Subject: A walking robot for our gait laboratory

Dear design office,

Our university laboratory studies why people walk with so little effort. We need a passive dynamic bipedal walking robot: a two-legged machine whose freely swinging legs do most of the work, with just enough added power to walk on a level floor. It will serve in experiments and be shown to visitors, so it should read as a walking figure, with knees, arms and a head. We need one, and expect to order no more than one a year.

It must walk on its own, with no rail, boom or tether, at 0.3 m/s or more, and carry the energy for at least 200 steps. It should stand between 1.3 and 1.7 m tall and weigh no more than 10 kg, so that one person can lift it. The knees must fold by at least 50° so that the swinging foot clears the floor.

The electrical side runs on 12 V and may draw no more than 7 W at any moment. We want to show how little control walking needs, so please keep sensing to a minimum. A power failure must not let a straight leg fold. Anything that stores energy needs protection against overload and a way to empty it by hand.

It will fall. Someone will walk behind it and needs a firm hold between 1.0 and 1.5 m above the floor. An arm that strikes something should give way without breaking.

It will be used in dry rooms, on hard and flat floors. Students will look after it, and should be able to change worn parts with hand tools.

This is a research budget. Please spend where it improves the walking, and keep the rest plain.

Kind regards,
The gait laboratory

## Design

**What a step costs**

I start with energy. I let each thigh swing 18° either side of the line midway between the legs, and put the sole on an arc of 260 mm radius under a 665 mm leg. A step then carries the hip forward by 2 × 405 × sin 18° + 260 × 0.628 = 414 mm. In 0.8 s that is 0.5 m/s, which leaves room above the 0.3 m/s asked for.

My aim for mass is 8 kg, but my tally comes to about 8.9 kg, so I use that. If walking loses what a slope of one in ten would give back, a step needs 8.9 × 9.81 × 0.41 × 0.1 = 3.6 J, or 4.5 W on average.

A geared hip motor at 50% efficiency would draw 9 W and break the 7 W limit. Its gearbox would also drag on a leg that should swing freely. Air muscles do neither: vented, they hang slack. Four of them pull between the pelvis and a lever on each thigh, on arms of 60 mm. At mid-stroke I expect about 100 N from each, so 6 N m per thigh. Holding a straight 1.5 kg leg out at 18° takes about 1.5 × 9.81 × 0.38 × sin 18° = 1.7 N m. At the end of the stride, where they are weakest, I expect 5.2 N m from both; leg and arms ask 4.3.

The gas has to be carried. Two filled muscles hold about 65 cm³. Compressing that much to 6 bar on board takes about 45 J × ln 7 = 89 J a step, or 110 W, so a compressor is out. A 425 g carbon dioxide bottle gives 0.065 l × 7 × 1.8 g/l = 0.8 g a step, or about 500 steps before the hoses take their share. It stands neck down on two regulators, with a dip tube that reaches the gas. Relief valves at 15 and 7 bar guard the two stages, and a dump valve empties the lines. A needle on each valve's supply sets the step time.

**A body that stays between its legs**

The upper body is an inverted pendulum and would fall over if left free on the hip. I tie it midway between the thighs with chains. A shaft 96.6 mm above the hip is joined to the right thigh by a straight chain and to the left by a crossed drive, both at 25:18 teeth. Gears over the same centres would need radii adding to 97 mm, where the sprockets add to 44 mm. One crossed loop would rub on itself, so its two runs are separate open lengths, 54 mm apart on either side of the thigh. Jack screws turn the large sprockets to tighten the open lengths and set a 2° forward lean; a plastic shoe takes up the closed loop's slack.

Each thigh straddles its hip post on two 12 × 24 × 6 bearings, 31 mm apart. On one leg, the body's 87 N at 88 mm gives 7.7 N m, or 247 N per bearing. An estimated heel strike of 350 N on the same arm gives 31 N m, or 990 N per bearing; with half of the strike itself that makes 1.17 kN, against 1.46 kN. Link chains end the backward swing at 18°, on rubber buffers that give up to 22°.

The same shaft works the arms, each against its own side's leg. The 8 × 1 mm push rods are about 530 mm between balls and buckle at π²EI/L² ≈ 930 N. Each arm is clamped to slip at 5.5 N m, or 13 N at its tip. The rod then carries 280 N at mid-swing and an estimated 560 N at the end.

**Knees that lock without power**

A motor in each knee would spend scarce watts on what gravity does, and add mass where it slows the swing. I leave the knee free from 0 to 60°, with rubber at both ends, and latch it straight. A spring shuts the hook, and a solenoid opens it. The hook's pivot lies almost in line with the push, so the load hardly turns it. The price is friction: 3 N on a 15 mm arm gives 3.7 N at the hook, which frees a knee bearing about 0.8 N m but no more. The controller therefore fires the solenoid 50 ms before the valves change over.

**Feet that steer**

Sideways balance is the hard part. Powered hip roll needs more sensing and power. Instead, each ankle turns 10° either way on one pin tilted 25° from the shank, so a sideways lean steers the foot into the fall, as on a skateboard. Two springs of 2.5 N/mm on 61 mm arms centre it with 2 × 2.5 × 61² = 18.6 N m/rad. A flat foot with a pitching ankle would need up to 87 N × 0.1 m = 8.7 N m of drive, whereas the curved sole simply rolls. Its rubber reaches 22° each way. A sprung feeler and one switch in each foot are the only sensors.

**Making one**

With one robot a year I want no tooling. Legs, pelvis beams, uprights and arms are 25 mm square 6063 tube with a 1.5 mm wall, sawn and then milled for holes and windows. An estimated knee strike of 1.9 kN, 18 mm above the pin, gives 34 N m. All of that in the shank, at its wire hole, makes 34 MPa, against a fatigue strength of about 70 MPa. Milled plugs join the tubes. They are 21.8 mm square in a 22 mm bore, so they are cut to the measured tube. Posts and hip plates are milled 6061; the knee fork, tongue, sprockets and cranks are 7075. The turning shafts and the knee and ankle pins are 42CrMo4; the fixed hip axle is stainless steel. The feet are laser-cut 5052, 3 mm for the shells and 2 mm for the trays, folded with inside radii as large as the sheet is thick, and riveted.

I buy bearings, chains, muscle sleeves, regulators, valves, solenoids, springs, batteries and the head, which is a toy bucket: light, and cheap to replace. Hoses of 4 mm loop round the waist. Leads pass the hip in a slack loop and run inside the leg tubes, with a connector at each knee.

The order of assembly follows the shafts. The left post takes both shafts, the inner hip plates slide on, and the right post closes the pelvis. Uprights, muscles and legs follow, then chains, neck, arms and bottle. Each knee's latch is tried on the bench before it enters the thigh.

**Check against the brief**

- Walking without support: to be tested. The steering ankles need forward speed to work.
- Speed of 0.3 m/s: 0.5 m/s calculated, to be tested.
- 200 steps: about 500 calculated for the gas; the batteries hold 9.6 Wh and need 7 W × 160 s = 0.3 Wh. Evaporation cools the bottle, so this is to be tested.
- Height: met, 1,502 mm with the legs together.
- Mass under 10 kg: about 8.9 kg by tally, over my own 8 kg aim; to be weighed.
- Knee fold of 50°: met, 60°.
- 12 V and 7 W: to be tested. One solenoid, one valve and the board draw 5 + 1 + 0.4 = 6.4 W at 12 V. Freshly charged batteries give about 14 V, at which the coils would take 6 × (14/12)² = 8.2 W, so a step-down regulator on the board caps the supply at 12 V. It is at least 92% efficient, which makes 6.4 / 0.92 = 6.96 W, and the controller never fires both solenoids at once. As that leaves next to nothing over, the coils' draw must be measured before they go in, and a pair above 6 W exchanged.
- Little sensing: met, two switches.
- Power failure: met for a straight leg, which stays latched: even 87 N × 0.1 m at the knee puts only 300 N, or 33 MPa, on the 1.8 × 5 mm hook. The muscles vent, so someone must still hold the body.
- Overload protection and emptying by hand: met for the gas, by the relief and dump valves, and for the batteries' overload, by their fuses. Emptying the batteries stays open: it needs a charger with a discharge button, which stops draining by itself at 10 V, before a cell reverses, and isn't in the model yet.
- Hold at 1.0 to 1.5 m: met, a handle from 1.21 to 1.35 m.
- Falls: frame and crossbars, 79 mm ahead or more, meet the floor before the bottle at 31 mm. Their strength in a fall must be worked out.
- Arms that give way: to be tested.
- Hand tools: missed for the knees' pins and bushes, the check plungers' bushes and the ball bearings, which need a press. A screw clamp with sleeves to fit is to come with the robot to do that by hand, with a drift to knock out the flanged bearings of ankles and shoulders, which no sleeve gets behind; both are still missing from the model, and have to be tried on each seat. Muscles, whose dowels are driven out with a punch, chains and hoses come off with hand tools.
- Cost: not costed; the parts list must be priced before release.

The weak spots are my own trades. The check chains are good for 540 N and see an estimated 450 N. With only a needle in the way, one left wide open could put 10 J into a step instead of 3.6 J, and break them. A fixed jet of 0.6 mm in each valve's supply therefore holds a step to about 3.6 J; its bore is to be tested, and limits how quick a step can be. A heel strike would bring a foot's crown of 2 mm sheet close to yield, at an estimated 180 MPa. The shells are of 3 mm sheet, which brings this down to 180 × (2/3)² = 80 MPa and costs about 0.2 kg. A missed latch could load the knee with about 5 kN, half of what its bushes bear; fork and tongue have still to be calculated for it. No joint is sealed, which only dry rooms allow.

design.py (build123d, millimetres) builds the pieces and their assembly, and ends with product, the parts list, where each made piece names the folder of its shop programs. Its other words: bodies: what moves as one, the first standing still; joins: how the copies of a body hold; joints: a tree, each at 0 in the pose drawn; stops: copies that meet at the end of a range; loops: pins that close a linkage; couples: gears, screws, belts and cables; followers: pushed along until they touch; springs: their two ends; cables: drawn only; order: each copy with the way it comes from, and how far; show: about six seconds of the product at work; slings: cloth or cord fast to two bodies; yearly: how many are made in a year; spec: the ratings, loads, sizes and flows of such a product; drives: what moves each axis; balances: it walks, flies, swims or balances. Part 1 of 4:

FILE: design.py
"""A passive-dynamic walker with an air-muscle hip, latching knees and steering ankles.

She walks toward -x; her left side is -y. Heights on the torso and depths on a leg count from the hip axis.
"""

import math
from collections import defaultdict
from functools import cache

from build123d import *


SIDES = LEFT, RIGHT = -1, 1
ENDS = FRONT, REAR = -1, 1
STRIDE, STRIDE_MOST = 18, 22  # of each thigh, from the line midway between them: where a check chain comes taut, and where its buffer has ended the swing
TORSO_LEAN = 2  # the torso is set this far ahead of that line
THIGH_ANGLE = {LEFT: TORSO_LEAN + STRIDE, RIGHT: TORSO_LEAN - STRIDE}
ARM_ANGLE = {LEFT: -43, RIGHT: 46}
KNEE_BEND, ANKLE_TURN = 60, 10  # travels

# Square tube, and the plugs that join it
TUBE, TUBE_R = 25, 1
WALL = 1.5
PLUG = 21.8  # 0.1 of play a side; plugs, lips and grooves are milled to the measured batch of tube
PLUG_LEAD, LEAD = 1, 0.5  # lead-in chamfers of plugs, and of bores and shafts
PLUG_L, PAIR = 32, 5.5  # a loose plug's length; its screws lie PAIR to each side of its middle
RELIEF_R = 3.2  # at a plug's root, so that the tube's end seats
WIRE_HOLE = 12
SLIDE_FIT, PRESS_FIT = 0.04, 0.03  # off or on a shaft's diameter
SEAT_FIT, TIGHT = 0.01, 0.02  # off the hole for a bearing (M7) and for a dowel, whose own sizes are fixed
GROOVE_PLAY, END_PLAY = 0.1, 0.15  # the latter at each side of what swings between two bearings

# Standard parts
THREAD_PITCH = {1.6: 0.35, 3: 0.5, 4: 0.7, 5: 0.8, 6: 1}
CLEAR = {1.6: 1.8, 3: 3.4, 4: 4.5, 5: 5.5, 6: 6.6}  # ISO 273
CAP_HEAD = {1.6: (3, 1.5), 3: (5.5, 2.5), 4: (7, 3), 5: (8.5, 4)}  # ISO 4762: diameter, key
BUTTON_HEAD = {3: (5.7, 1.65, 2), 4: (7.6, 2.2, 2.5), 5: (9.5, 2.75, 3)}  # ISO 7380: diameter, height, key
COUNTERBORE = {4: 8, 5: 9}
NUT = {1.6: (3.2, 1.3), 4: (7, 3.2), 5: (8, 2.5), 6: (10, 3)}  # ISO 4032, and ISO 4035 from M5: across flats, height
LOCK_NUT = (10, 5.2, 7)  # ISO 7040 M6: across flats, the hexagon's height, height
WASHER = {3: (3.2, 7, 0.5), 4: (4.3, 9, 0.8), 5: (5.3, 10, 1), 6: (6.4, 12, 1.6)}  # ISO 7089
LARGE_WASHER = (6.4, 18, 1.6)  # ISO 7093 M6
PIN_D = 3  # spring pins, ISO 8752
HIP_BEARING, AUX_BEARING, ANKLE_BEARING, SMALL_BEARING = (12, 24, 6), (10, 22, 6), (10, 22, 6), (8, 16, 5)  # 6901 (1.46 kN at rest), 6900, F6900, F688
RACE = {8: (10.6, 11), 10: (13.8, 14.2), 12: (15.8, 16.2)}  # by bore: where the inner ring ends and the outer one begins
FLANGE_D, FLANGE_T = 18, 1.1  # F688
ANKLE_FLANGE_D, ANKLE_FLANGE_T, RING_CORNER = 25, 1.5, 0.3  # F6900
SHAFT_COLLAR = 10.5  # bears on a 688's inner ring only
G18, G18_PITCH, BOTTLE_THREAD = 9.728, 0.907, 21  # G1/8; Tr 21 x 4 of a soda maker's bottle

# Pelvis
LEG_Y = 88
BEAM_Z = 134
BEAM_TOP, BEAM_UNDER, BEAM_END = BEAM_Z + TUBE / 2, BEAM_Z - TUBE / 2, LEG_Y - TUBE / 2
CROSS_END, CROSS_SCREW, CHECK_X = 83.5, 45, 77
WAIST_PIN, WAIST_PIN_X, WAIST_PIN_IN, WAIST_PIN_BORE = 4, 6.5, 6, 4.02  # two dowels, half in a post and half in its plug, carry the upper body's moment
POST_RELIEF, POST_RELIEF_TOP, POST_BOSS = 0.5, 26, 14.5
POST_POCKET, POST_POCKET_Z = (18, 28, 20), 44
MUSCLE_SLOT, SPIGOT_SLOT, CROSSBAR_SLOT = 11.6, (21, 69.5), (31, 69.5)  # for a muscle's head and its hose: width, and from and to
POCKET_R = 5.5
SHOE_Z, SHOE_L, SHOE_R = 67, 16, 5.5
AXLE_END, AXLE_BORE = 110, 12.03
AUX_D, AUX_ENDS = 12, (-117, 103)
AUX_CLEAR, AUX_LIP, AUX_RELIEF = 16, 1.5, 22.2  # its bearings sit deep, close to the outer chain

# Bisecting drive: roller chain 04C-1
CHAIN_PITCH, ROLLER_D, CHAIN_PIN, CHAIN_H = 6.35, 3.3, 2.31, 6.02
CHAIN_INSIDE, CHAIN_PLATE, CHAIN_W = 3.1, 0.8, 7.9
HIP_TEETH, AUX_TEETH, TOOTH_T, TOOTH_TIP = 25, 18, 2.8, 1.8
AUX_Z, LOOP_LINKS, OPEN_LINKS = 96.6, 52, 39
CHAIN_Y = 27  # from a leg's middle
ANCHOR_IN, ANCHOR_D = 4.2, 2.4  # an open chain's last pin goes through the sprocket's web
AUX_PHASE, WOUND_TEETH = 210, 3  # where the outer open chain ends on its small sprocket; the inner one is wound this much less
AUX_ANGLE = -STRIDE * HIP_TEETH / AUX_TEETH
SPROCKET_HUB, SPROCKET_PILOT, SPROCKET_BORE = 36, 1.8, 13
SLOT_PHASE, SLOT_SWING, BOLT_R = 63, 6, 15  # curved slots that tension the chains
PEG_D, PEG_L, PEG_IN, PEG_SLOT, JACK_Y, JACK_L = 4, 14, 6.5, 4.2, 16, 10  # two jack screws in the plate set and hold a peg of the sprocket
PINION_HUB, PINION_PIN = 20, 8

# Thigh
THIGH_TOP, KNEE_DEPTH, THIGH_END = 16, 300, 314
PLATE_W, PLATE_T, PLATE_END, PLATE_R, PLATE_BORE, PLATE_SCREW, PLATE_SINK = 32, 8, 45, 4, 17, 33, 4.2
LIP_H, LIP_FROM, LIP_TO = 1.5, 20, 41
LEVER_DEPTH, LEVER_L, LEVER_W, LEVER_H, LEVER_R = 50, 228, 12, 16, 2
LEVER_CHECK, LEVER_TUNING, LEVER_STUD_L = 103, 14, 35
THIGH_HOLES, FORK_SCREW, SPINE_SCREWS = (93, 238), 254, (127, 149)
WINDOW_R = 1.6
CLIP_D, CLIP_W, CLIP_T, CLIP_REACH = 3, 10, 1.2, 9.5  # P-clip of the foot's lead

# Knee, in x and z from its pin
FORK_SLOT, FORK_TOP, NOTCH_TOP, NOTCH_R = 11.8, 54, 30, 3.5
BUSH, BUSH_FLANGE = (8, 10, 5.5), (15, 1)  # ISO 3547, lined with PTFE; each bears 5 kN
BUSH_ROOT, BUSH_CHAMFER, BUSH_LEAD = 0.8, 1, (0.2, 0.6)  # the bend under its flange, the bore's chamfer that clears it, and its own lead-in
KNEE_PIN_D, KNEE_PIN_L = 7.97, 24  # runs in the bushes, and is pressed into the tongue
SPINE_X, SPINE_LUG, SPINE_R, SPINE_SINK = 6.4, 7, 6.5, (6.5, 1.9)  # its front face, the lugs' height and fillet, the counterbores
STOP_UNDER, STOP_TOP, STOP_W, ROOF_X, BRIDGE_UNDER = 9, 27, 11.4, 3.6, 42
PAD, PAD_Z = (14, 10, 8), 18  # 90 Shore A; a knee strike of 2 J squeezes it by 35%, with 1.9 kN
SHIM_T = 1  # behind the pad; picked from 0.3 to 1.7 in steps of 0.1, so that the hook has its play whatever the rubber's thickness
BEND_PAD, BEND_PAD_R = (5, 8, PAD[2]), 2  # of the same sheet, set on edge; a swing of 0.4 J squeezes it by 32%, with 400 N, and a missed latch ends with about 5 kN
TONGUE_T, TONGUE_END, TONGUE_BOSS, TOE_W, TOE_TOP, TOE_NECK = 9.6, 58, 7, 5, 30, 27
TOE_ROOT, TOE_FILLET = 9, 5  # the toe widens into the boss, since pad and hook bend it both ways at every step
TOE_RELIEF = (2.2, 8)  # at the back of its tip, so that a knee strike ends on rubber
LATCH_X, LATCH_Z, LATCH_T, LATCH_BOSS, LATCH_W, LATCH_PIN = 7, 30.5, 5, 5, 11.4, 3
HOOK_DEEP, HOOK_PLAY, LATCH_R = 1.8, 0.3, 1.3
EAR, EAR_R, EAR_SLIT, EAR_FLOOR = (-15, 6), 2.4, 1.8, 3.3  # the link's pin, from the latch's pivot
LINK_T, LINK_W = 1.5, 4.4
SOLENOID, SOLENOID_T, SOLENOID_AXIS, SOLENOID_HOLES, SOLENOID_Z = (30, 16, 14), 1.2, 7.9, 15, 125
PLUNGER_D, PLUNGER_SPRING, PLUNGER_EYE, PLUNGER_PIN, STROKE = 5.5, 5, 23.3, 2, 2.8
LINK_ENDS = Vector(SPINE_X - SOLENOID_AXIS, 0, SOLENOID_Z - PLUNGER_EYE - STROKE), Vector(LATCH_X + EAR[0], 0, LATCH_Z + EAR[1])
LINK_L = (LINK_ENDS[0] - LINK_ENDS[1]).length

# Shank and ankle
SHANK_TOP, SHANK_END, SHANK_HOLES, TONGUE_SCREW, ANKLE_SCREW = 321, 588, (370, 512), 350, 563
SHANK_SLOT, SHANK_SLOT_DEPTH = (3.4, 30), 475
ANKLE_X, ANKLE_DEPTH, ANKLE_TILT, ANKLE_BLOCK_TOP = -2.5, 592, 25, 543
PIN_SEAT, PIN_COLLAR, PIN_COLLAR_D, PIN_THREAD = 16, 1.5, 13, 10
THREAD_RELIEF, THREAD_END = (4.6, 2), 0.7  # M6: the groove's diameter and width, and the chamfer
HUB_L, HUB_W, HUB_FLANGE, HUB_FILLET = 40, 26, 6.5, 3
SPACER_BORE, SPACER_RIB = 10.1, (20, 3)
HUB_ENDS, HUB_SPAN, HUB_SCREWS, HUB_SCREW_Y = (-35, 28), 37, (-30, 22), 15  # the flange spans the crown, and is screwed to it beside the side bends
LIMIT_R, LIMIT_PIN, LIMIT_DEEP, HEEL = 14.5, 3, 3.5, (16.5, 4.5)  # a dowel of the hub in a notch of the block's heel
BAR, BAR_DEPTH, SPRING_Y, SPRING_X = (146, 14, 4), 552, 66.5, 90.5
SPRING_WIRE, SPRING_D, SPRING_COILS = 1.5, 9, 47  # 33 N each at rest, 6 to 60 N over the travel; 19 N m/rad at the ankle

# Foot, from the top of its tray
LEG_L, TRAY_DEPTH, SHELL_DEPTH = 665, 635, 599
FOOT_L, FOOT_W, SOLE_X, SOLE_R = 212, 150, -9, 260
FOOT_T, FOOT_BEND = 2, 2  # sheet of tray and feeler
SHELL_T, SHELL_BEND = 3, 3  # a heel strike would bring a crown of 2 mm close to yield
TRAY_WINDOW, TRAY_WINDOW_R = (160, 104), 15
RAIL_LUG, LUG_INSIDE, RAIL_HOLE, RAIL_HOLE_AT = 9, 2, 4, (58, -10)  # the rubber between the lugs reaches 22 degrees each way
TRIM_T, TRIM_WRAP, TRIM_WALL = 3, 3, 1
SOLE_CENTRE = SOLE_R - (LEG_L - TRAY_DEPTH)
FLAPS = {0: (30, 32), 90: (19, 39), 180: (36, 28), 270: (19, 39)}  # by heading: the crown's edge, the slope
SHELL_H, SHELL_FLANGE, SHELL_CORNER, SHELL_GAP = TRAY_DEPTH - SHELL_DEPTH, 9, 2, 0.25
SHELL_WINDOW, GROMMET_HOLE, GROMMET_AT = (-25, 15), 5, 22
DOUBLER, DOUBLER_AT, DOUBLER_HOLE, DOUBLER_ROW, DOUBLER_STEP = (44, 56, 1), 26, 9, 30, 15  # on each side slope, and its row of four rivets; places count down the slope
RIVET_D, RIVET_HEAD, RIVET_HOLE, RIVET_STEP, RIVET_Y, RIVET_EDGE = 3.2, (5.6, 1.9), 3.3, 76, 40, 5
GROMMET_RIM, GROMMET_BORE = 1.5, {GROMMET_HOLE: 3, WIRE_HOLE: 9}

# Heel feeler, in x and z: a sprung rocker with a runner inside each rail
FEELER_PIVOT, FEELER_OUT = (-15, -16), 4  # at rest it is turned this far out of the sole: 6 mm at the heel
FEELER_Y, FEELER_TOP, FEELER_WEB, FEELER_END, FEELER_TAIL = 71, -7, 20, 85, -57
FEELER_BOSS, FEELER_SLOPE, TAIL_H, FEELER_HOLE, FEELER_SLOT = 6, 11, 3.5, 5, (6, 4.4)
PIVOT_COLLAR, PIVOT_L = (8, 1.8), 5
FEELER_SPRING, STOP_SHOULDER, STOP_THREAD = (0.6, 6.5, 20), (4, 35), 6  # wire, outside, coils: it presses with 4 N; the shoulder screw that guides it
SWITCH_AT, SWITCH_HOLES, SWITCH_T, SWITCH_CASE, SWITCH_FOOT = (-60, -10.5), 6.5, 5.8, (12.8, 6.5), 1.5
SWITCH_HINGE, SWITCH_REACH, SWITCH_LEVER = (-5.4, 5.3), 10.8, (0.3, 3.2)
SWITCH_FREE, SWITCH_HELD, SWITCH_STOP = 12.5, 3.5, 2  # slopes of its lever; it trips at 5

HIP_Z = SOLE_R + (LEG_L - SOLE_R) * math.cos(math.radians(THIGH_ANGLE[RIGHT])) + SOLE_X * math.sin(math.radians(THIGH_ANGLE[RIGHT]))

# Muscles and check chains
MUSCLE_X, MUSCLE_ARM, MUSCLE_PIN_L = 62, 60, 24
CLEVIS_W, CLEVIS_T, CLEVIS_PIN_Z, CLEVIS_SLOT, CLEVIS_FLOOR, CLEVIS_PIN, CLEVIS_THREAD = 10, 12, 12, 5.3, 6, 4, 5
EYE_D, EYE_T, EYE_HOLE, EYE_NECK, EYE_CHAMFER = 9, 5, 4.1, 6.5, 2.5
BARB_D, BARB_L, BARB_NECK, BEAD_D, BEAD_LEAD = 7.2, 9, 6.5, 10.6, 1  # the bead is wider than the shut clamp's bore, and the collar narrower
END_D, HEAD_TOP, HEAD_L, TAIL_L, GAS_BORE, PORT_Z, PORT_FLAT, PORT_W = 10, 5, 12, 8, 2.5, 8, 4, 6.5
SLEEVE_T, FILLED_D, VENTED_D, SLEEVE_L, TAIL_SLEEVE_L = 1.5, 20, 11, 92, 88  # the first is bladder and braid, under the clamp and over the bead
SLEEVE_D = BARB_D + 2 * SLEEVE_T
NIPPLE_L, CLAMP_W, CLAMP_T, CLAMP_AT, CLAMP_EAR = 9, 5, 0.5, 2.8, (3.6, 6)
RING_R, RING_WIRE, RING_Z, EYE_BOLT_L = 4.25, 2.5, 7, 10
HEEL_BOLT_L = 6  # a heel's eye bolts end just past their nuts, so that the rubber lands first at the longest stride
CHECK_WIRE, CHECK_PITCH, CHECK_W, CHECK_LINKS = 3, 16, 11, 9  # DIN 5685-A, good for 540 N; taut at the stride
CHECK_SLACK = [(-80, 0, 98), (-80, -1, 79), (-80, -2, 67), (-80, -4, 48), (-80, -5, 36), (-80, -5, 17), (-90, -3, 23), (-88, 0, 42)]  # where the left chain's links hinge
CHECK_STEM, CHECK_TIP, CHECK_SLOT, CHECK_PIN = 8, 1.5, 3.5, 3  # the forks at the chain's ends
CHECK_COLLAR, CHECK_FILLET, CHECK_SHANK = (12, 2), 1.5, 5.98
CHECK_POST, CHECK_PLUNGER = (41, LEVER_H - 2, LEVER_H + 22), (12, 44, 60)  # from the collar's seat: to the pin, to the end of the plain shank, and to the tip
GUIDE_BUSH = (6, 8, 10)  # ISO 3547, two for each plunger
BUFFER, BUFFER_FREE = (6.5, 16, 23), 25  # as fitted; a throttled swing squeezes it 7 more, and ends with 450 N in the chain

# Torso
UPRIGHT_Y, UPRIGHT_TOP, UPRIGHT_HOLES, BLOCK_SCREW = 62, 596, (245, 490), 577
PLUG_SCREW = BEAM_END - UPRIGHT_Y  # from a loose plug's base
SHOULDER_Z, BLOCK_END, BLOCK_CAP = 625, 537, 4
SHOULDER_OUT = 5  # the bearings stand outboard of the upright, so that the push rod runs midway between it and the bottle
SHOULDER_Y = UPRIGHT_Y + SHOULDER_OUT
FRAME_Z, FRAME_ENDS, FRAME_T, FRAME_GROOVE, CROSS_T, CROSS_X = 547, (-79, 60), 8, 2, 16, 46
FRAME_Y = UPRIGHT_Y + TUBE / 2
BAR_SLOT, REAR_SLOT_Y = (34, 13), 40
STUD_X, STUD_L, STUD_TOP = -67, 70, 596  # takes nuts or washers to trim the torso's balance
NECK_X, NECK_BASE, NECK_TOP, NECK_PLUG_L, NECK_PAD, NECK_PAD_X = 43, 499, 688, 22, (12, 21.8, 4), -2
SADDLE_H, SADDLE_WRAP, SADDLE_HORN, SADDLE_SCREW = 22, 42, 5, 11  # under the bottle's strap
HANDLE_X, HANDLE_D, HANDLE_SCREWS, HANDLE_OVER, HANDLE_SPOT, HANDLE_SINK, STANDOFF_D = 113, 16, (553, 680), 9, 2, 5.5, 10
STANDOFF_L = HANDLE_X - HANDLE_D / 2 + HANDLE_SPOT - NECK_X - TUBE / 2
BUCKET_Z, BUCKET_H, BUCKET_BASE, BUCKET_RIM, BUCKET_WALL, BUCKET_FOOT, BUCKET_SCREW_Y = NECK_TOP + NECK_PAD[2], 145, 113, 135, 1.5, 3.5, 6
BUCKET_LIP = (1, 3)
BAIL_Z, BAIL_Y, BAIL_L, BAIL_W, BAIL_T, BAIL_ANGLE, BAIL_STUD = 129, 70, 126, 18, 2, 36, 5

# Arms and their linkage
ARM_Y, ARM_TOP, ARM_L, ARM_PLUG_END, ARM_SCREW, ARM_NECK, ARM_OVER, ARM_HOLE = 112, 35, 435, 62, 52, 12, 13, 22
ARM_SLIT, PINCH_Z, PINCH_SINK = 1, 8, 4.2  # the head's clamp
SHAFT_RING, SHAFT_RING_AT = (14, 5), 3  # a collar on the shoulder's shaft, and its gap to the bearing
AUX_THROW, SHOULDER_THROW, CRANK_T, CRANK_BOSS, CRANK_TIP = 33, 20, 7, 0.5, 6
CRANK_Y = SHOULDER_Y - TUBE / 2 - FLANGE_T - CRANK_BOSS - CRANK_T
BALL_W, BALL_D, BALL_EYE, BALL_SHANK, BALL_THREAD, BALL_WASHER = 8, 11.11, 16, 27, 11, 1  # rod end M5
ROD_Y, ROD_D, ROD_WALL, ROD_L = CRANK_Y - BALL_WASHER - BALL_W / 2, 8, 1, 447  # buckles at 930 N; the arm's clamp slips at 280 to 560 N in it
ROD_SPIGOT, ROD_COLLAR, ROD_THREAD, ROD_RELIEF, BRAZE_GAP = 10, 5, 18, (3.8, 1.5), 0.1  # of its M5 studs

# Gas supply
SHEET, SHEET_BEND = 1.5, 1.5  # of the board's guard, which lies under the manifold, and of the switch's bracket
MANIFOLD, MANIFOLD_Z, GALLERY_Z, OUTLET_Y, PORT_DEEP = (25, 50, 20), BEAM_TOP + SHEET, 7, 8, 6
MANIFOLD_SCREWS = [(7, -17), (-7, 17)]
LOW_STAGE, HIGH_STAGE, STAGE_FLAT = (36, 22), (28, 41), 2  # regulators: diameter, height
BOTTLE_Z = MANIFOLD_Z + MANIFOLD[2] + LOW_STAGE[1] + HIGH_STAGE[1]
BOTTLE_D, BOTTLE_TOP, BOTTLE_WALL, BOTTLE_NECK, BOTTLE_SHOULDER, BOTTLE_VALVE_H = 61, 586, 4, 28, 62, 12
BOTTLE_STRAP_Z, BOTTLE_STRAP_W, STRAP_T = 488, 20, 1.2
VALVE, VALVE_Z, COIL_H, VALVE_SCREW_Z, VALVE_SCREW_X = (25, 12, 56), 153, 15, 168, 7.5
VALVE_PORTS = {"supply": (FRONT, 191), "exhaust": (FRONT, 177), "work": (REAR, 187)}
FITTING_L, BRANCH_L, BRANCH_STEP, HOSE_D = 16.7, 24, 11, 4
JET_BORE, JET_Z, JET_L = 0.6, 3, 1.5  # in the manifold's fittings; its bore is to be tested
THROTTLE_L, NEEDLE_AT, NEEDLE_H = 26, 8, 14

# Electrics
GUARD_X, GUARD_TOP, GUARD_W, GUARD_LIP = 66, 280, 90, 21
BOARD, BOARD_R, BOARD_Z, BOARD_HOLES, BOARD_STANDOFF = (76, 110, 1.6), 2, 215, (64, 98), 10
BOARD_X = GUARD_X - SHEET - BOARD_STANDOFF
VOLTAGE_REGULATOR, VOLTAGE_REGULATOR_Y = (18, 13, 5), -20  # from the board's middle
SOCKET_Z = {"supply": 36, "switch": 20, "valve": 4, "solenoid": -12, "foot": -28}  # at the left edge of the board, the last three at the right one too
BATTERY, BATTERY_Z, BATTERY_STRAP_Z, BATTERY_STRAP_W = (26, 18, 98), 244, 307, 12
BRACKET_Y, BRACKET_W, BRACKET_BASE, BRACKET_REACH, BRACKET_LIP, BRACKET_SCREWS, TOGGLE_HOLE = -44, 26, 502, 27, 20, 14, 6.2
TOGGLE_CASE, TOGGLE_BUSH, TOGGLE_PIVOT, TOGGLE_LEVER, TOGGLE_THROW, TERMINAL_L = (13.2, 7.9, 9.7), 9, 6.9, 11, 25, 4.2
LEAD_D, COUPLER_D, COUPLER_L, COUPLER_AT = 2, 7, 24, (-15, 17, 346)  # the foot's lead and its connector

HERE, FLIP, ABOUT = Location(), Rot(180, 0, 0), Rot(0, 0, 180)
TO_X = {FRONT: Rot(0, -90, 0), REAR: Rot(0, 90, 0)}  # turn z fore or aft
TO_Y = {LEFT: Rot(90, 0, 0), RIGHT: ABOUT * Rot(90, 0, 0)}  # turn z to that side, and y up
STAND, HANG = (Align.CENTER, Align.CENTER, Align.MIN), (Align.CENTER, Align.CENTER, Align.MAX)


def sin(degrees):
    return math.sin(math.radians(degrees))


def cos(degrees):
    return math.cos(math.radians(degrees))


def polar(radius, degrees):
    return Vector(radius * cos(degrees), radius * sin(degrees))


# Features. A mouth is a place on the piece's face whose z points out of the hole.


def side(z, x=0, width=TUBE, way=LEFT):
    """A mouth on the left or right face of an upright bar."""
    return Pos(x, way * width / 2, z) * TO_Y[way]


def edge(z, y=0, width=TUBE, way=FRONT):
    """A mouth on the front or rear face of an upright bar."""
    return Pos(way * width / 2, y, z) * TO_X[way]


def hole(d, depth, *mouths, lead=0):
    with Locations(*mouths):
        Cylinder(d / 2, depth, align=HANG, mode=Mode.SUBTRACT)
        if lead:
            Cone(d / 2, d / 2 + lead, lead, align=HANG, mode=Mode.SUBTRACT)


def blind_tap(d, depth, *mouths):
    """A thread, and its core hole three pitches deeper."""
    hole(d, depth, *mouths)
    hole(d - THREAD_PITCH[d], depth + 3 * THREAD_PITCH[d], *mouths)


def pocket(size, radius, *mouths):
    with BuildSketch(*[Plane(mouth) for mouth in mouths]) as outline:
        RectangleRounded(size[0], size[1], radius)
    extrude(outline.sketch, amount=-size[2], mode=Mode.SUBTRACT)


def tube(low, high):
    with BuildSketch(Plane.XY.offset(low)) as section:
        RectangleRounded(TUBE, TUBE, TUBE_R)
        Rectangle(TUBE - 2 * WALL, TUBE - 2 * WALL, mode=Mode.SUBTRACT)
    extrude(section.sketch, amount=high - low)


def plug(root, tip):
    """A square plug along z, with a lead-in at its tip."""
    with BuildSketch(Plane.XZ) as outline:
        with Locations((0, (root + tip) / 2)):
            Rectangle(PLUG, abs(tip - root))
        chamfer(outline.vertices().group_by(Axis.Y)[-1 if tip > root else 0], PLUG_LEAD)
    extrude(outline.sketch, amount=PLUG / 2, both=True)


def turned(*points):
    """A solid of revolution about z, from (radius, z) points."""
    with BuildSketch(Plane.XZ) as section:
        with BuildLine():
            Polyline(*points, close=True)
        make_face()
    revolve(section.sketch, axis=Axis.Z)


def hexagon(flats, low, high, mode=Mode.ADD):
    with BuildSketch(Plane.XY.offset(low)) as section:
        RegularPolygon(flats / 2, 6, major_radius=False)
    extrude(section.sketch, amount=high - low, mode=mode)


def shaft(d, low, high, lead=LEAD):
    with Locations((0, 0, low)):
        rod = Cylinder(d / 2, high - low, align=STAND, mode=Mode.PRIVATE)
    add(rod.solid().chamfer(lead, None, rod.edges().filter_by(GeomType.CIRCLE)))


def folded(path, width):
    """A strip of sheet across y; the path, in x and z, follows the middle of its thickness."""
    with BuildSketch(Plane.XZ) as section:
        with BuildLine():
            FilletPolyline(*path, radius=SHEET_BEND + SHEET / 2)
        trace(line_width=SHEET)
    extrude(section.sketch, amount=width / 2, both=True)


def between(start, end):
    """A frame at start whose -z points at end, with its y across the robot."""
    return Plane(origin=start, x_dir=Vector(0, 1, 0).cross(start - end), z_dir=start - end).location


# Pelvis


@cache
def make_hip_post():
    """Carries the axle and the auxiliary shaft; its two spigots take the crossbar tubes and the muscles' pins. The inner face is +y."""
    with BuildPart() as post:
        with BuildSketch(Plane.XZ):
            Circle(TUBE / 2)
            Rectangle(TUBE, BEAM_TOP, align=(Align.CENTER, Align.MIN))
        extrude(amount=TUBE / 2, both=True)
        with BuildSketch(Plane.XZ) as spigots:
            with Locations((0, BEAM_Z)):
                Rectangle(2 * CROSS_END, PLUG)
            chamfer(spigots.vertices(), PLUG_LEAD)
            with Locations((0, BEAM_Z)), GridLocations(TUBE + 2 * RELIEF_R, PLUG, 2, 2):
                Circle(RELIEF_R, mode=Mode.SUBTRACT)
        extrude(amount=PLUG / 2, both=True)
        with BuildSketch(*[Plane(side(0, way=way)) for way in SIDES]):  # clears the hip plates
            Rectangle(TUBE, 2 * POST_RELIEF_TOP)
            Circle(POST_BOSS / 2, mode=Mode.SUBTRACT)
        extrude(amount=-POST_RELIEF, mode=Mode.SUBTRACT)
        hole(POST_BOSS, END_PLAY, *[side(0, way=way) for way in SIDES])
        hole(AXLE_BORE, TUBE, *[side(0, 0, TUBE - 2 * END_PLAY, way) for way in SIDES], lead=LEAD)
        hole(PIN_D, TUBE, edge(0))
        hole(AUX_RELIEF, TUBE - AUX_LIP - AUX_BEARING[2], side(AUX_Z, way=RIGHT), lead=LEAD)
        hole(AUX_BEARING[1] - SEAT_FIT, TUBE - AUX_LIP, side(AUX_Z, way=RIGHT))
        hole(AUX_CLEAR, TUBE, side(AUX_Z))
        hole(5, TUBE, side(SHOE_Z))
        blind_tap(4, 10, *[side(BEAM_Z + dz, way=RIGHT) for dz in (-PAIR, PAIR)])
        dowels = [side(BEAM_Z, end * WAIST_PIN_X, way=RIGHT) for end in ENDS]
        hole(WAIST_PIN - TIGHT, WAIST_PIN_IN, *dowels)
        hole(WAIST_PIN - 0.2, WAIST_PIN_IN + 1, *dowels)
        pocket(POST_POCKET, POCKET_R, side(POST_POCKET_Z, way=RIGHT))
        pocket((SPIGOT_SLOT[1] - SPIGOT_SLOT[0], MUSCLE_SLOT, TUBE), POCKET_R, *[Pos(end * sum(SPIGOT_SLOT) / 2, 0, BEAM_TOP) for end in ENDS])
        hole(4, PLUG, *[side(BEAM_Z, end * CROSS_SCREW, PLUG) for end in ENDS])
        hole(CLEVIS_PIN - TIGHT, PLUG, *[side(BEAM_Z, end * MUSCLE_X, PLUG) for end in ENDS])
        hole(GUIDE_BUSH[1], PLUG, *[Pos(end * CHECK_X, 0, BEAM_Z + PLUG / 2) for end in ENDS], lead=0.3)
    return post.part


@cache
def make_crossbar():
    """Along z from the post's middle; its top is +y."""
    with BuildPart() as bar:
        tube(TUBE / 2, CROSS_END)
        hole(CLEAR[4], TUBE, edge(CROSS_SCREW), edge(MUSCLE_X))
        hole(CLEAR[6], TUBE, side(CHECK_X))
        pocket((MUSCLE_SLOT, CROSSBAR_SLOT[1] - CROSSBAR_SLOT[0], WALL), POCKET_R, side(sum(CROSSBAR_SLOT) / 2))
    return bar.part


@cache
def make_waist_beam():
    """Along z; its top is +y."""
    with BuildPart() as beam:
        tube(-BEAM_END, BEAM_END)
        hole(CLEAR[4], WALL, *[side(s * UPRIGHT_Y, dx, way=RIGHT) for s in SIDES for dx in (-PAIR, PAIR)])
        hole(CLEAR[4], WALL, *[side(-y, x, way=RIGHT) for x, y in MANIFOLD_SCREWS])
        hole(COUNTERBORE[4], WALL, *[side(-y, x) for x, y in MANIFOLD_SCREWS])  # for the driver
    return beam.part


@cache
def make_tube_plug():
    """Its base, at the origin, stands on the waist beam, or on a hip post and that post's dowels."""
    with BuildPart() as block:
        plug(0, PLUG_L)
        hole(CLEAR[4], PLUG_L, *[Pos(dx, 0, PLUG_L) for dx in (-PAIR, PAIR)])
        hole(4, PLUG, *[edge(PLUG_SCREW, dy, PLUG) for dy in (-PAIR, PAIR)])
        dowels = [Pos(0, end * WAIST_PIN_X, 0) * FLIP for end in ENDS]
        hole(WAIST_PIN_BORE, WAIST_PIN_IN + LEAD, *dowels, lead=LEAD)
        hole(WAIST_PIN - 0.2, WAIST_PIN_IN + LEAD + 1, *dowels)
        blind_tap(3, 6, *[side(VALVE_SCREW_Z - BEAM_TOP, end * VALVE_SCREW_X, PLUG) for end in ENDS])  # for the valve, where it stands in an upright
    return block.part


@cache
def make_hip_axle():
    with BuildPart() as axle:
        shaft(HIP_BEARING[0], -AXLE_END, AXLE_END)
        hole(PIN_D, TUBE, *[edge(s * LEG_Y) for s in SIDES])
    return axle.part


SPROCKET_PLANES = [(LEFT, LEFT), (LEFT, RIGHT), (RIGHT, LEFT)]  # each chain's leg, and the side of it on which it runs
PINION_TURN = AUX_PHASE + AUX_ANGLE  # of the sprockets' pins, from the cranks
AUX_SHOULDER = LEG_Y + TUBE / 2 - AUX_LIP - AUX_BEARING[2] - END_PLAY


@cache
def make_aux_shaft():
    """Along z, which is the robot's -y; the cranks point along -x. Its shoulders locate it between its bearings."""
    with BuildPart() as aux:
        shaft(AUX_BEARING[0], -AUX_ENDS[1], -AUX_ENDS[0])
        shaft(AUX_D, -AUX_SHOULDER, AUX_SHOULDER, RING_CORNER)
        hole(PIN_D, TUBE, *[Rot(0, 0, PINION_TURN) * edge(-s * LEG_Y - way * (CHAIN_Y - PINION_PIN)) for s, way in SPROCKET_PLANES])
        hole(PIN_D, TUBE, *[side(s * (CRANK_Y + CRANK_T / 2)) for s in SIDES])
    return aux.part


def pitch_radius(teeth):
    return CHAIN_PITCH / 2 / sin(180 / teeth)


def anchor(teeth):
    """Where an open chain's last pin passes the web: one pitch on from the gap at +x, and further in."""
    outer, inner = pitch_radius(teeth), pitch_radius(teeth) - ANCHOR_IN
    return polar(inner, math.degrees(math.acos((outer**2 + inner**2 - CHAIN_PITCH**2) / (2 * outer * inner))))


def toothed_disc(teeth):
    """ISO 606 teeth about z = 0, with a gap at +x."""
    radius, seat, flank = pitch_radius(teeth), 0.505 * ROLLER_D + 0.05, 0.12 * ROLLER_D * (teeth + 2)
    half, tip = 70 - 45 / teeth, radius + TOOTH_TIP
    seat_end, centre = Vector(radius, 0) + polar(seat, 180 - half), Vector(radius, 0) + polar(seat + flank, 180 - half)
    turn = math.atan2(centre.Y, centre.X) - math.acos((centre.length**2 + tip**2 - flank**2) / (2 * centre.length * tip))
    corner = polar(tip, math.degrees(turn))
    with BuildSketch(Plane.XY.offset(-TOOTH_T / 2)) as outline:
        with BuildLine():
            for k in range(teeth):
                at = lambda p, mirrored=1, step=0: Vector(p.X, mirrored * p.Y).rotate(Axis.Z, 360 * (k + step) / teeth)
                RadiusArc(at(corner, -1), at(seat_end, -1), -flank)
                ThreePointArc(at(seat_end, -1), at(Vector(radius - seat, 0)), at(seat_end))
                RadiusArc(at(seat_end), at(corner), -flank)
                RadiusArc(at(corner), at(corner, -1, 1), -tip)
        make_face()
        with Locations(anchor(teeth)):
            Circle(ANCHOR_D / 2, mode=Mode.SUBTRACT)
    extrude(outline.sketch, amount=TOOTH_T, dir=(0, 0, 1))


@cache
def make_hip_sprocket():
    seat = CHAIN_Y - TUBE / 2 - PLATE_T
    with BuildPart() as sprocket:
        toothed_disc(HIP_TEETH)
        Cylinder(SPROCKET_HUB / 2, seat, align=HANG)
        shaft(PLATE_BORE - SLIDE_FIT, -seat - SPROCKET_PILOT, 0)
        hole(SPROCKET_BORE, CHAIN_Y, Pos(0, 0, TOOTH_T / 2))
        with BuildSketch(Plane.XY.offset(TOOTH_T / 2)):
            with PolarLocations(0, 4, SLOT_PHASE):
                SlotArc(Edge.make_circle(BOLT_R, start_angle=-SLOT_SWING, end_angle=SLOT_SWING), CLEAR[3])
        extrude(amount=-CHAIN_Y, mode=Mode.SUBTRACT)
        hole(PEG_D - TIGHT, CHAIN_Y, *[Pos(0, 0, TOOTH_T / 2) * Pos(polar(BOLT_R, SLOT_PHASE + 45 + 90 * k)) for k in range(4)])  # the lowest one takes the peg
    return sprocket.part


@cache
def make_aux_sprocket(bore):
    with BuildPart() as sprocket:
        toothed_disc(AUX_TEETH)
        Cylinder(PINION_HUB / 2, CHAIN_Y - TUBE / 2 - CRANK_BOSS, align=HANG)
        hole(bore, CHAIN_Y, Pos(0, 0, TOOTH_T / 2), lead=LEAD)
        hole(PIN_D, TUBE, edge(-PINION_PIN))
    return sprocket.part


SHOE_H = CHAIN_Y - TUBE / 2 + 4


@cache
def make_chain_shoe():
    """Swung about its screw until it takes up the straight chain's slack"""
    with BuildPart() as shoe:
        with BuildSketch():
            with Locations((SHOE_L / 2, 0)):
                SlotCenterToCenter(SHOE_L, 2 * SHOE_R)
        extrude(amount=SHOE_H)
        hole(CLEAR[5], SHOE_H, Pos(0, 0, SHOE_H))
    return shoe.part


# Thigh


@cache
def make_thigh():
    """The same tube serves both legs, turned about; its inner face is +y."""
    with BuildPart() as thigh:
        tube(-THIGH_END, -THIGH_TOP)
        hole(WIRE_HOLE, TUBE, *[side(-depth) for depth in (*THIGH_HOLES, KNEE_DEPTH)])
        hole(CLEAR[4], TUBE, side(-PLATE_SCREW, -PAIR), side(-PLATE_SCREW, PAIR), side(-LEVER_DEPTH), side(-FORK_SCREW))
        hole(CLEAR[3], WALL, *[side(-depth, way=RIGHT) for depth in SPINE_SCREWS])
        pocket((LEVER_H + 2 * GROOVE_PLAY, LEVER_W + 2 * GROOVE_PLAY, TUBE), WINDOW_R, edge(-LEVER_DEPTH))
        pocket((2 * (THIGH_END - KNEE_DEPTH + NOTCH_TOP), FORK_SLOT, TUBE), NOTCH_R, edge(-THIGH_END))
    return thigh.part


@cache
def make_thigh_plug():
    seat = LEVER_DEPTH - LEVER_H / 2
    with BuildPart() as block:
        plug(-THIGH_TOP, -seat - LEVER_H)
        with Locations((0, 0, -seat)):
            Box(TUBE, LEVER_W + GROOVE_PLAY, LEVER_H, align=HANG, mode=Mode.SUBTRACT)
        hole(4, PLUG, *[side(-PLATE_SCREW, dx, PLUG) for dx in (-PAIR, PAIR)])
        hole(CLEAR[4], PLUG, side(-LEVER_DEPTH, 0, PLUG))
    return block.part


@cache
def make_hip_plate():
    """Lies on z = 0, where two lips straddle the thigh."""
    with BuildPart() as plate:
        with BuildSketch():
            with Locations((0, (PLATE_W / 2 - PLATE_END) / 2)):
                RectangleRounded(PLATE_W, PLATE_END + PLATE_W / 2, PLATE_R)
        extrude(amount=PLATE_T)
        with BuildSketch():
            with Locations((0, -(LIP_FROM + LIP_TO) / 2)):
                Rectangle(PLATE_W, LIP_TO - LIP_FROM)
                Rectangle(TUBE + GROOVE_PLAY, LIP_TO - LIP_FROM, mode=Mode.SUBTRACT)
        extrude(amount=-LIP_H)
        hole(HIP_BEARING[1] - SEAT_FIT, HIP_BEARING[2], FLIP, lead=0.3)
        hole(PLATE_BORE, PLATE_T, FLIP)
        hole(3, PLATE_T, *[Pos(polar(BOLT_R, 45 + 90 * k)) * FLIP for k in range(4)])
        with BuildSketch():
            SlotArc(Edge.make_circle(BOLT_R, start_angle=270 - SLOT_SWING, end_angle=270 + SLOT_SWING), PEG_SLOT)
        extrude(amount=PLATE_T, mode=Mode.SUBTRACT)
        hole(4, PLATE_W, edge(PLATE_T / 2, -JACK_Y, PLATE_W))
        screws = [Pos(dx, -PLATE_SCREW, PLATE_T) for dx in (-PAIR, PAIR)]
        hole(CLEAR[4], PLATE_T, *screws)
        hole(COUNTERBORE[4], PLATE_SINK, *screws)
    return plate.part


@cache
def make_lever():
    """Three holes at each end set the muscles' moment arm."""
    with BuildPart() as lever:
        with BuildSketch(Plane.YZ):
            RectangleRounded(LEVER_W, LEVER_H, LEVER_R)
        extrude(amount=LEVER_L / 2, both=True)
        hole(4, LEVER_W, side(0, 0, LEVER_W))
        hole(CLEAR[4], LEVER_H, *[Pos(end * (MUSCLE_ARM + k * LEVER_TUNING), 0, LEVER_H / 2) for end in ENDS for k in (-1, 0, 1)])
        hole(6, LEVER_H, Pos(-LEVER_CHECK, 0, LEVER_H / 2), lead=0.3)
        hole(PIN_D, LEVER_W, side(0, -LEVER_CHECK, LEVER_W))
    return lever.part


def check_anchor(pin, plain, length):
    """A fork for the chain's end link, on a collar that seats at z = 0; below that a plain shank, and an M6 thread."""
    stem, collar, shank, root = CHECK_STEM / 2, CHECK_COLLAR[0] / 2, CHECK_SHANK / 2, THREAD_RELIEF[0] / 2
    top, brim, relief = pin + stem, CHECK_COLLAR[1], plain + THREAD_RELIEF[1]
    with BuildSketch(Plane.XZ) as section:
        Polygon((0, -length), (root, -length), (3, THREAD_END - length), (3, -relief), (root, -relief), (root, -plain), (shank, -plain), (shank, 0),
                (collar, 0), (collar, brim), (stem, brim), (stem, top - CHECK_TIP), (stem - CHECK_TIP, top), (0, top), align=None)
        fillet(section.vertices().sort_by_distance((stem, brim))[0], CHECK_FILLET)
    revolve(section.sketch, axis=Axis.Z)
    with Locations((0, 0, pin - CLEVIS_FLOOR)):
        Box(2 * CHECK_STEM, CHECK_SLOT, 2 * CHECK_STEM, align=STAND, mode=Mode.SUBTRACT)
    hole(CHECK_PIN - TIGHT, CHECK_STEM, side(pin, 0, CHECK_STEM))


@cache
def make_check_post():
    """Its shank fits a reamed hole of the lever, and is drawn down with 7 kN. At the chain's 540 N the stem bends with 190 MPa, and the seat stays shut."""
    with BuildPart() as post:
        check_anchor(*CHECK_POST)
    return post.part


@cache
def make_check_plunger():
    """Slides in two bushes of the hip post, which take the chain's slanting pull; its thread, above them, is only stretched."""
    with BuildPart() as plunger:
        check_anchor(*CHECK_PLUNGER)
    return plunger.part


# Knee


@cache
def make_knee_fork():
    """Two cheeks with the bushes, joined at the back by the stop, which carries both pads. A spine carries the solenoid, so that the latch is tried on the bench and goes into the thigh as one."""
    low, back, pad_top = KNEE_DEPTH - THIGH_END, PLUG / 2, PAD_Z + PAD[0] / 2 + GROOVE_PLAY
    lugs, nose = [KNEE_DEPTH - depth for depth in SPINE_SCREWS], -SPINE_LUG / 2
    top = lugs[0] + SPINE_LUG / 2
    with BuildPart() as fork:
        plug(low, FORK_TOP)
        with Locations((ROOF_X, 0, 0)):
            Box(TUBE, FORK_SLOT, 2 * FORK_TOP, align=(Align.MAX, Align.CENTER, Align.CENTER), mode=Mode.SUBTRACT)
        pocket((2 * (pad_top - low), FORK_SLOT, back + SPINE_X), RELIEF_R, edge(low, 0, PLUG))
        pocket((PAD[0] + 2 * GROOVE_PLAY, PAD[1] + 2 * GROOVE_PLAY, back + PAD[2] + SHIM_T), RELIEF_R, edge(PAD_Z, 0, PLUG))
        pocket((2 * (FORK_TOP - STOP_TOP), FORK_SLOT, back + SPINE_X), LATCH_R, edge(FORK_TOP, 0, PLUG))
        pocket((BRIDGE_UNDER - STOP_TOP, FORK_SLOT, PLUG), LATCH_R, edge((BRIDGE_UNDER + STOP_TOP) / 2, 0, PLUG))
        pocket((2 * (STOP_UNDER - low), FORK_SLOT, PLUG), LATCH_R, edge(low, 0, PLUG))
        with Locations((back, 0, STOP_UNDER)):  # the stop fills the thigh's notch
            Box(TUBE / 2 - back, STOP_W, STOP_TOP - STOP_UNDER, align=(Align.MIN, Align.CENTER, Align.MIN))
        with BuildSketch(Plane.XZ) as head:
            with Locations(*[(nose, z) for z in lugs]):
                Rectangle(back - nose, SPINE_LUG, align=(Align.MIN, Align.CENTER))
            chamfer(head.vertices().group_by(Axis.Y)[-1], PLUG_LEAD)
        extrude(amount=PLUG / 2, both=True)
        with BuildSketch(Plane.XZ) as spine:
            Polygon((SPINE_X, BRIDGE_UNDER), (back, BRIDGE_UNDER), (back, lugs[0]), (SPINE_X, lugs[0]), align=None)
            add(head.sketch_local)
            fillet([corner for corner in spine.vertices() if abs(corner.X - SPINE_X) < GROOVE_PLAY and FORK_TOP < corner.Y < top], SPINE_R)
        extrude(amount=FORK_SLOT / 2, both=True)
        hole(BUSH[1], PLUG, *[side(0, 0, -FORK_SLOT, s) for s in SIDES], lead=BUSH_CHAMFER)
        hole(LATCH_PIN - TIGHT, PLUG, side(LATCH_Z, LATCH_X, PLUG))
        hole(4, PLUG, side(KNEE_DEPTH - FORK_SCREW, 0, PLUG))
        blind_tap(3, 7.5, *[side(z, 0, PLUG, s) for z in lugs for s in SIDES])
        screws = [edge(SOLENOID_Z + end * SOLENOID_HOLES / 2, 0, PLUG, REAR) for end in ENDS]
        hole(CLEAR[3], back - SPINE_X, *screws)
        hole(*SPINE_SINK, *screws)
    return fork.part


@cache
def make_knee_tongue():
    """Its toe meets the pad and the hook when the leg is straight; its sloping back lies flat on the bend pad when the knee is bent."""
    root, half, tip = KNEE_DEPTH - SHANK_TOP, PLUG / 2, (-TOE_RELIEF[0], TOE_TOP)
    foot = polar(STOP_UNDER - BEND_PAD[1], 90 - KNEE_BEND)
    back = [foot + polar(along, -KNEE_BEND) for along in ((half - foot.X) / cos(KNEE_BEND), math.sqrt(TONGUE_BOSS**2 - foot.length**2))]
    back.append(polar(TONGUE_BOSS, math.degrees(math.asin(TONGUE_BOSS / TOE_ROOT))))
    with BuildPart() as tongue:
        plug(root, -TONGUE_END)
        with BuildSketch(Plane.XZ) as outline:
            Polygon((half, root), *[tuple(corner)[:2] for corner in back], (0, TOE_ROOT), (0, TOE_TOP - TOE_RELIEF[1]), tip, (-TOE_W, TOE_TOP), (-TOE_W, TOE_NECK), (-half, TOE_ROOT), (-half, root), align=None)
            Circle(TONGUE_BOSS)
            for corner, radius in ((back[1], NOTCH_R), ((0, TOE_ROOT), TOE_FILLET), (tip, WINDOW_R)):
                fillet(outline.vertices().sort_by_distance(corner)[0], radius)
        extrude(amount=TONGUE_T / 2, both=True)
        with BuildSketch(Plane.YZ):  # leads in between the bushes
            with Locations(*[(s * TONGUE_T / 2, TOE_TOP) for s in SIDES]):
                RegularPolygon(LEAD, 4)
        extrude(amount=-TOE_W, mode=Mode.SUBTRACT)
        hole(KNEE_PIN_D - TIGHT, TONGUE_T, *[side(0, 0, TONGUE_T, s) for s in SIDES], lead=LEAD)
        hole(4, PLUG, side(KNEE_DEPTH - TONGUE_SCREW, 0, PLUG))
    return tongue.part


@cache
def make_knee_pin():
    with BuildPart() as pin:
        shaft(KNEE_PIN_D, -KNEE_PIN_L / 2, KNEE_PIN_L / 2)
    return pin.part


@cache
def make_latch():
    """About its pivot, which lies in line with the toe's push, so that the load can neither lift it nor pull it shut. Milled from quenched and tempered bar.

    The link pulls further out than the greased hook rubs, and so frees a knee that bears 0.8 N m.
    """
    catch, clear, heel = -TOE_W - HOOK_PLAY - LATCH_X, TOE_TOP + LATCH_R - LATCH_Z, STOP_TOP - LATCH_Z
    tip, front, boss, roof = TOE_TOP - HOOK_DEEP - LATCH_Z, EAR[0] - EAR_R, LATCH_BOSS / 2, ROOF_X - LATCH_X
    back = [tuple(centre + polar(radius, angle))[:2] for centre, radius, angle in ((Vector(EAR), EAR_R, 68), (Vector(), boss, 68), (Vector(), boss, -60))]
    with BuildPart() as latch:
        with BuildSketch() as outline:
            Polygon((catch, clear), (catch, tip), (catch - 1, tip), (front, 0), (front, EAR[1]), *back, (-1, heel), (roof, heel), (roof, clear), align=None)
            fillet([outline.vertices().sort_by_distance(corner)[0] for corner in ((catch, clear), (roof, clear))], LATCH_R)
            with Locations(EAR):
                Circle(EAR_R)
            Circle(boss)
        extrude(amount=LATCH_T / 2, both=True)
        Cylinder(boss, LATCH_W)
        with Locations((0, EAR_FLOOR)):
            Box(2 * TUBE, TUBE, EAR_SLIT, align=(Align.CENTER, Align.MIN, Align.CENTER), mode=Mode.SUBTRACT)
        hole(LATCH_PIN + 0.03, LATCH_W, Pos(0, 0, LATCH_W / 2))
        hole(PLUNGER_PIN, LATCH_T, Pos(*EAR, LATCH_T / 2))
    return latch.part


@cache
def make_latch_link():
    """Pinned in the slit of the solenoid's plunger and in that of the latch."""
    with BuildPart() as link:
        with BuildSketch():
            with Locations((0, LINK_L / 2)):
                SlotCenterToCenter(LINK_L, LINK_W, rotation=90)
            with Locations((0, 0), (0, LINK_L)):
                Circle((PLUNGER_PIN + GROOVE_PLAY) / 2, mode=Mode.SUBTRACT)
        extrude(amount=LINK_T / 2, both=True)
    return link.part

def pad_blank(thickness):
    with BuildSketch() as outline:
        RectangleRounded(PAD[0], PAD[1], RELIEF_R)
    extrude(outline.sketch, amount=thickness)


@cache
def make_knee_pad():
    with BuildPart() as pad:
        pad_blank(PAD[2])
    return pad.part


@cache
def make_knee_shim():
    with BuildPart() as shim:
        pad_blank(SHIM_T)
    return shim.part


@cache
def make_bend_pad():
    """Hangs from its upper rear edge; the rounded one lies in the fillet under the tongue's boss."""
    with BuildPart() as pad:
        with BuildSketch() as outline:
            Rectangle(BEND_PAD[0], BEND_PAD[1], align=Align.MAX)
            fillet(outline.vertices().sort_by_distance((0, 0))[-1], BEND_PAD_R)
        extrude(amount=BEND_PAD[2] / 2, both=True)
    return pad.part


# Shank and ankle


@cache
def make_shank():
    """The left one, which hangs below the knee's pin; its inner face is +y."""
    with BuildPart() as shank:
        tube(KNEE_DEPTH - SHANK_END, KNEE_DEPTH - SHANK_TOP)
        hole(WIRE_HOLE, TUBE, *[side(KNEE_DEPTH - depth) for depth in SHANK_HOLES])
        hole(CLEAR[4], TUBE, side(KNEE_DEPTH - TONGUE_SCREW), side(KNEE_DEPTH - ANKLE_SCREW))
        hole(CLEAR[4], WALL, *[edge(KNEE_DEPTH - BAR_DEPTH, dy, way=REAR) for dy in (-PAIR, PAIR)])
        pocket((*SHANK_SLOT, WALL), WINDOW_R, side(KNEE_DEPTH - SHANK_SLOT_DEPTH, way=RIGHT))
    return shank.part


@cache
def make_right_shank():
    with BuildPart() as shank:
        add(make_shank())
        mirror(about=Plane.XZ, mode=Mode.REPLACE)
    return shank.part


TILT = Rot(0, ANKLE_TILT, 0)  # turns z up the ankle's axis
HUB_GAP = PIN_COLLAR + ANKLE_FLANGE_T
HUB_X, HUB_DEPTH = ANKLE_X - HUB_GAP * sin(ANKLE_TILT), ANKLE_DEPTH + HUB_GAP * cos(ANKLE_TILT)


def tilted(across, along, x=0):
    """A point in x and z, from its place across and along the ankle's axis."""
    return x + across * cos(ANKLE_TILT) + along * sin(ANKLE_TILT), along * cos(ANKLE_TILT) - across * sin(ANKLE_TILT)


@cache
def make_ankle_block():
    """A plug whose lower end is square to the ankle's axis."""
    face, top, half = Pos(ANKLE_X, 0, 0) * TILT * FLIP, ANKLE_DEPTH - ANKLE_BLOCK_TOP, PLUG / 2
    on_wall = lambda x, along: tilted((x - ANKLE_X - along * sin(ANKLE_TILT)) / cos(ANKLE_TILT), along, ANKLE_X)
    with BuildPart() as block:
        with BuildSketch(Plane.XZ) as outline:
            Polygon(on_wall(-half, 0), tilted(HEEL[0], 0, ANKLE_X), tilted(*HEEL, ANKLE_X), on_wall(half, HEEL[1]), (half, top), (-half, top), align=None)
            fillet(outline.vertices().sort_by_distance(on_wall(half, HEEL[1]))[0], RELIEF_R)
            chamfer(outline.vertices().group_by(Axis.Y)[-1], PLUG_LEAD)
        extrude(amount=half, both=True)
        hole(ANKLE_BEARING[0], PIN_SEAT + 0.5, face, lead=LEAD)
        hole(ANKLE_BEARING[0] - 0.3, PIN_SEAT + 1.5, face)
        pocket((2 * (HEEL[0] - LIMIT_R + LIMIT_PIN / 2 + LEAD), 2 * LIMIT_R * sin(ANKLE_TURN) + LIMIT_PIN, LIMIT_DEEP), LATCH_R, face * Pos(HEEL[0], 0))
        hole(4, PLUG, side(ANKLE_DEPTH - ANKLE_SCREW, 0, PLUG))
        blind_tap(4, 8, *[edge(ANKLE_DEPTH - BAR_DEPTH, dy, PLUG, REAR) for dy in (-PAIR, PAIR)])
    return block.part


SPACER_L = HUB_L + 2 * (ANKLE_FLANGE_T - ANKLE_BEARING[2])
PIN_JOURNAL = PIN_COLLAR + HUB_L + 2 * ANKLE_FLANGE_T - 0.2  # ends short of the lower bearing's face, so that the nut clamps inner rings and spacer


@cache
def make_ankle_pin():
    seat, journal, end = (ANKLE_BEARING[0] + PRESS_FIT) / 2, ANKLE_BEARING[0] / 2, PIN_JOURNAL + PIN_THREAD
    root, relief, collar = THREAD_RELIEF[0] / 2, PIN_JOURNAL + THREAD_RELIEF[1], PIN_COLLAR_D / 2
    with BuildPart() as pin:
        turned((0, PIN_SEAT), (seat - LEAD, PIN_SEAT), (seat, PIN_SEAT - 2 * LEAD), (seat, 0), (collar, 0), (collar, -PIN_COLLAR), (journal, -PIN_COLLAR),
               (journal, LEAD - PIN_JOURNAL), (journal - LEAD, -PIN_JOURNAL), (root, -PIN_JOURNAL), (root, -relief), (3, -relief), (3, THREAD_END - end), (root, -end), (0, -end))
        fillet([ring for ring in pin.edges().filter_by(GeomType.CIRCLE) if -PIN_COLLAR - LEAD < ring.arc_center.Z < LEAD and ring.radius < collar - LEAD], RING_CORNER)
    return pin.part


@cache
def make_ankle_spacer():
    """Between the inner rings, so that the nut's pull passes the balls by; faced to the measured hub within 0.02. Its rib centres it until the pin goes in."""
    with BuildPart() as spacer:
        Cylinder(PIN_COLLAR_D / 2, SPACER_L)
        Cylinder(SPACER_RIB[0] / 2, SPACER_RIB[1])
        hole(SPACER_BORE, SPACER_L, Pos(0, 0, SPACER_L / 2), lead=RING_CORNER)
    return spacer.part


@cache
def make_ankle_hub():
    """Hangs under the shell's crown; the origin is on the ankle's axis, in the upper face."""
    top, half = HUB_DEPTH - SHELL_DEPTH - SHELL_T, HUB_W / 2
    under, (front, rear) = top - HUB_FLANGE, [x - HUB_X for x in HUB_ENDS]
    level = lambda across, z: tilted(across, (z + across * sin(ANKLE_TILT)) / cos(ANKLE_TILT))
    roots = [level(-half, top), level(-half, under), level(half, under), tilted(-top / sin(ANKLE_TILT), 0)]
    with BuildPart() as hub:
        with BuildSketch(Plane.XZ) as outline:
            Polygon(tilted(-half, 0), roots[0], (front, top), (front, under), roots[1], tilted(-half, -HUB_L), tilted(half, -HUB_L), roots[2], (rear, under), (rear, top), roots[3], align=None)
            fillet([outline.vertices().sort_by_distance(root)[0] for root in roots], HUB_FILLET)
        extrude(amount=half, both=True)
        with Locations((front, 0, top)):
            Box(rear - front, HUB_SPAN, HUB_FLANGE, align=(Align.MIN, Align.CENTER, Align.MAX))
        hole(ANKLE_BEARING[1] - SEAT_FIT, HUB_L, TILT, lead=0.3)
        hole(LIMIT_PIN - TIGHT, 6, TILT * Pos(LIMIT_R, 0))
        hole(LIMIT_PIN - 0.2, 7, TILT * Pos(LIMIT_R, 0))
        screws = [(x, s * HUB_SCREW_Y) for x in HUB_SCREWS for s in SIDES] + [(HUB_SCREWS[1], 0)]  # the last is the feeler's stop
        hole(3, HUB_FLANGE + HUB_FILLET, *[Pos(x - HUB_X, y, top) for x, y in screws])
    return hub.part


@cache
def make_spring_bar():
    with BuildPart() as bar:
        with BuildSketch():
            RectangleRounded(BAR[0], BAR[1], 2)
            with Locations(*[(s * y, 0) for s in SIDES for y in (PAIR, SPRING_Y)]):
                Circle(CLEAR[4] / 2, mode=Mode.SUBTRACT)
        extrude(amount=BAR[2])
    return bar.part


# Foot


def flap_run(heading):
    """A slope's straight length, and how far out its flange begins."""
    reach, slope = FLAPS[heading]
    arcs = 2 * SHELL_BEND + SHELL_T
    length = (SHELL_H - SHELL_T - arcs * (1 - cos(slope))) / sin(slope)
    return length, reach + arcs * sin(slope) + length * cos(slope)


def flap_outline(heading):
    """A slope in its own plane, as (down the slope, across) points. Its edges meet those of its neighbours."""
    slope, (length, _) = FLAPS[heading][1], flap_run(heading)

    def meets(way, down):
        reach, other = FLAPS[(heading + 90 * way) % 360]
        drop = SHELL_BEND * (cos(other) - cos(slope)) + down * sin(slope)
        return way * (reach + SHELL_BEND * sin(other) + drop * cos(other) / sin(other) - SHELL_GAP)

    root = lambda way: way * (FLAPS[(heading + 90 * way) % 360][0] - SHELL_CORNER)
    return [(0, root(-1)), (2 * SHELL_CORNER, meets(-1, 2 * SHELL_CORNER)), (length, meets(-1, length)), (length, meets(1, length)), (2 * SHELL_CORNER, meets(1, 2 * SHELL_CORNER)), (0, root(1))]


def flap_place(heading):
    """The top of a slope's outer face: x runs down it, z out of it."""
    reach, slope = FLAPS[heading]
    return Rot(0, 0, heading) * Pos(reach, 0, SHELL_H - SHELL_T - SHELL_BEND) * Rot(0, slope, 0) * Pos(0, 0, SHELL_T + SHELL_BEND)


RIVETS = [(SOLE_X + k * RIVET_STEP, s * (flap_run(90)[1] + SHELL_FLANGE - RIVET_EDGE)) for s in SIDES for k in (-1, 0, 1)]
RIVETS += [(end * (flap_run(heading)[1] + SHELL_FLANGE - RIVET_EDGE), s * RIVET_Y) for end, heading in ((FRONT, 180), (REAR, 0)) for s in SIDES]
DOUBLER_RIVETS = [(DOUBLER_ROW, (k - 1.5) * DOUBLER_STEP) for k in range(4)]
SIDE_SLOPES = 90, 270
SWITCH = side(SWITCH_AT[1], SWITCH_AT[0], FOOT_W - 2 * FOOT_T) * FLIP


@cache
def make_foot_shell():
    """A pyramid folded from one sheet: a crown, four slopes and their flanges. The riveted tray ties the slopes together."""
    with BuildPart() as shell:
        with BuildSketch(Plane.XY.offset(SHELL_H)) as crown:
            with Locations(((FLAPS[0][0] - FLAPS[180][0]) / 2, 0)):
                Rectangle(FLAPS[0][0] + FLAPS[180][0], 2 * FLAPS[90][0])
            chamfer(crown.vertices(), SHELL_CORNER)
        extrude(amount=-SHELL_T)
        for heading, (_, slope) in FLAPS.items():
            top, outline = flap_place(heading), flap_outline(heading)
            with BuildSketch(Plane(top)):
                Polygon(*outline, align=None)
            extrude(amount=-SHELL_T)
            foot = top * Pos(outline[2][0], 0, SHELL_BEND)
            for pivot, z, ends, turn in ((top * Pos(0, 0, -SHELL_T - SHELL_BEND), SHELL_BEND, (outline[0], outline[5]), -1), (foot, -SHELL_T - SHELL_BEND, outline[2:4], -1)):
                with BuildSketch(Plane(pivot * Rot(90, 90, 0))):  # the bend, swept about its axis
                    with Locations((ends[0][1], z)):
                        Rectangle(ends[1][1] - ends[0][1], SHELL_T, align=(Align.MIN, Align.MIN))
                revolve(axis=Axis(pivot.position, turn * Plane(pivot).y_dir), revolution_arc=slope)
            with Locations(Rot(0, 0, heading) * Pos(flap_run(heading)[1], outline[2][1], 0)):
                Box(SHELL_FLANGE, outline[3][1] - outline[2][1], SHELL_T, align=(Align.MIN, Align.MIN, Align.MIN))
        pocket((SHELL_WINDOW[1] - SHELL_WINDOW[0], HUB_W + 1, SHELL_T), 1, Pos(sum(SHELL_WINDOW) / 2, 0, SHELL_H))
        hole(CLEAR[3], SHELL_T, *[Pos(x, s * HUB_SCREW_Y, SHELL_H) for x in HUB_SCREWS for s in SIDES])
        hole(GROMMET_HOLE, SHELL_T, *[flap_place(heading) * Pos(GROMMET_AT, 0) for heading in SIDE_SLOPES])
        hole(RIVET_HOLE, SHELL_T, *[Pos(x, y, SHELL_T) for x, y in RIVETS], *[flap_place(heading) * Pos(*at) for heading in SIDE_SLOPES for at in DOUBLER_RIVETS])
    return shell.part
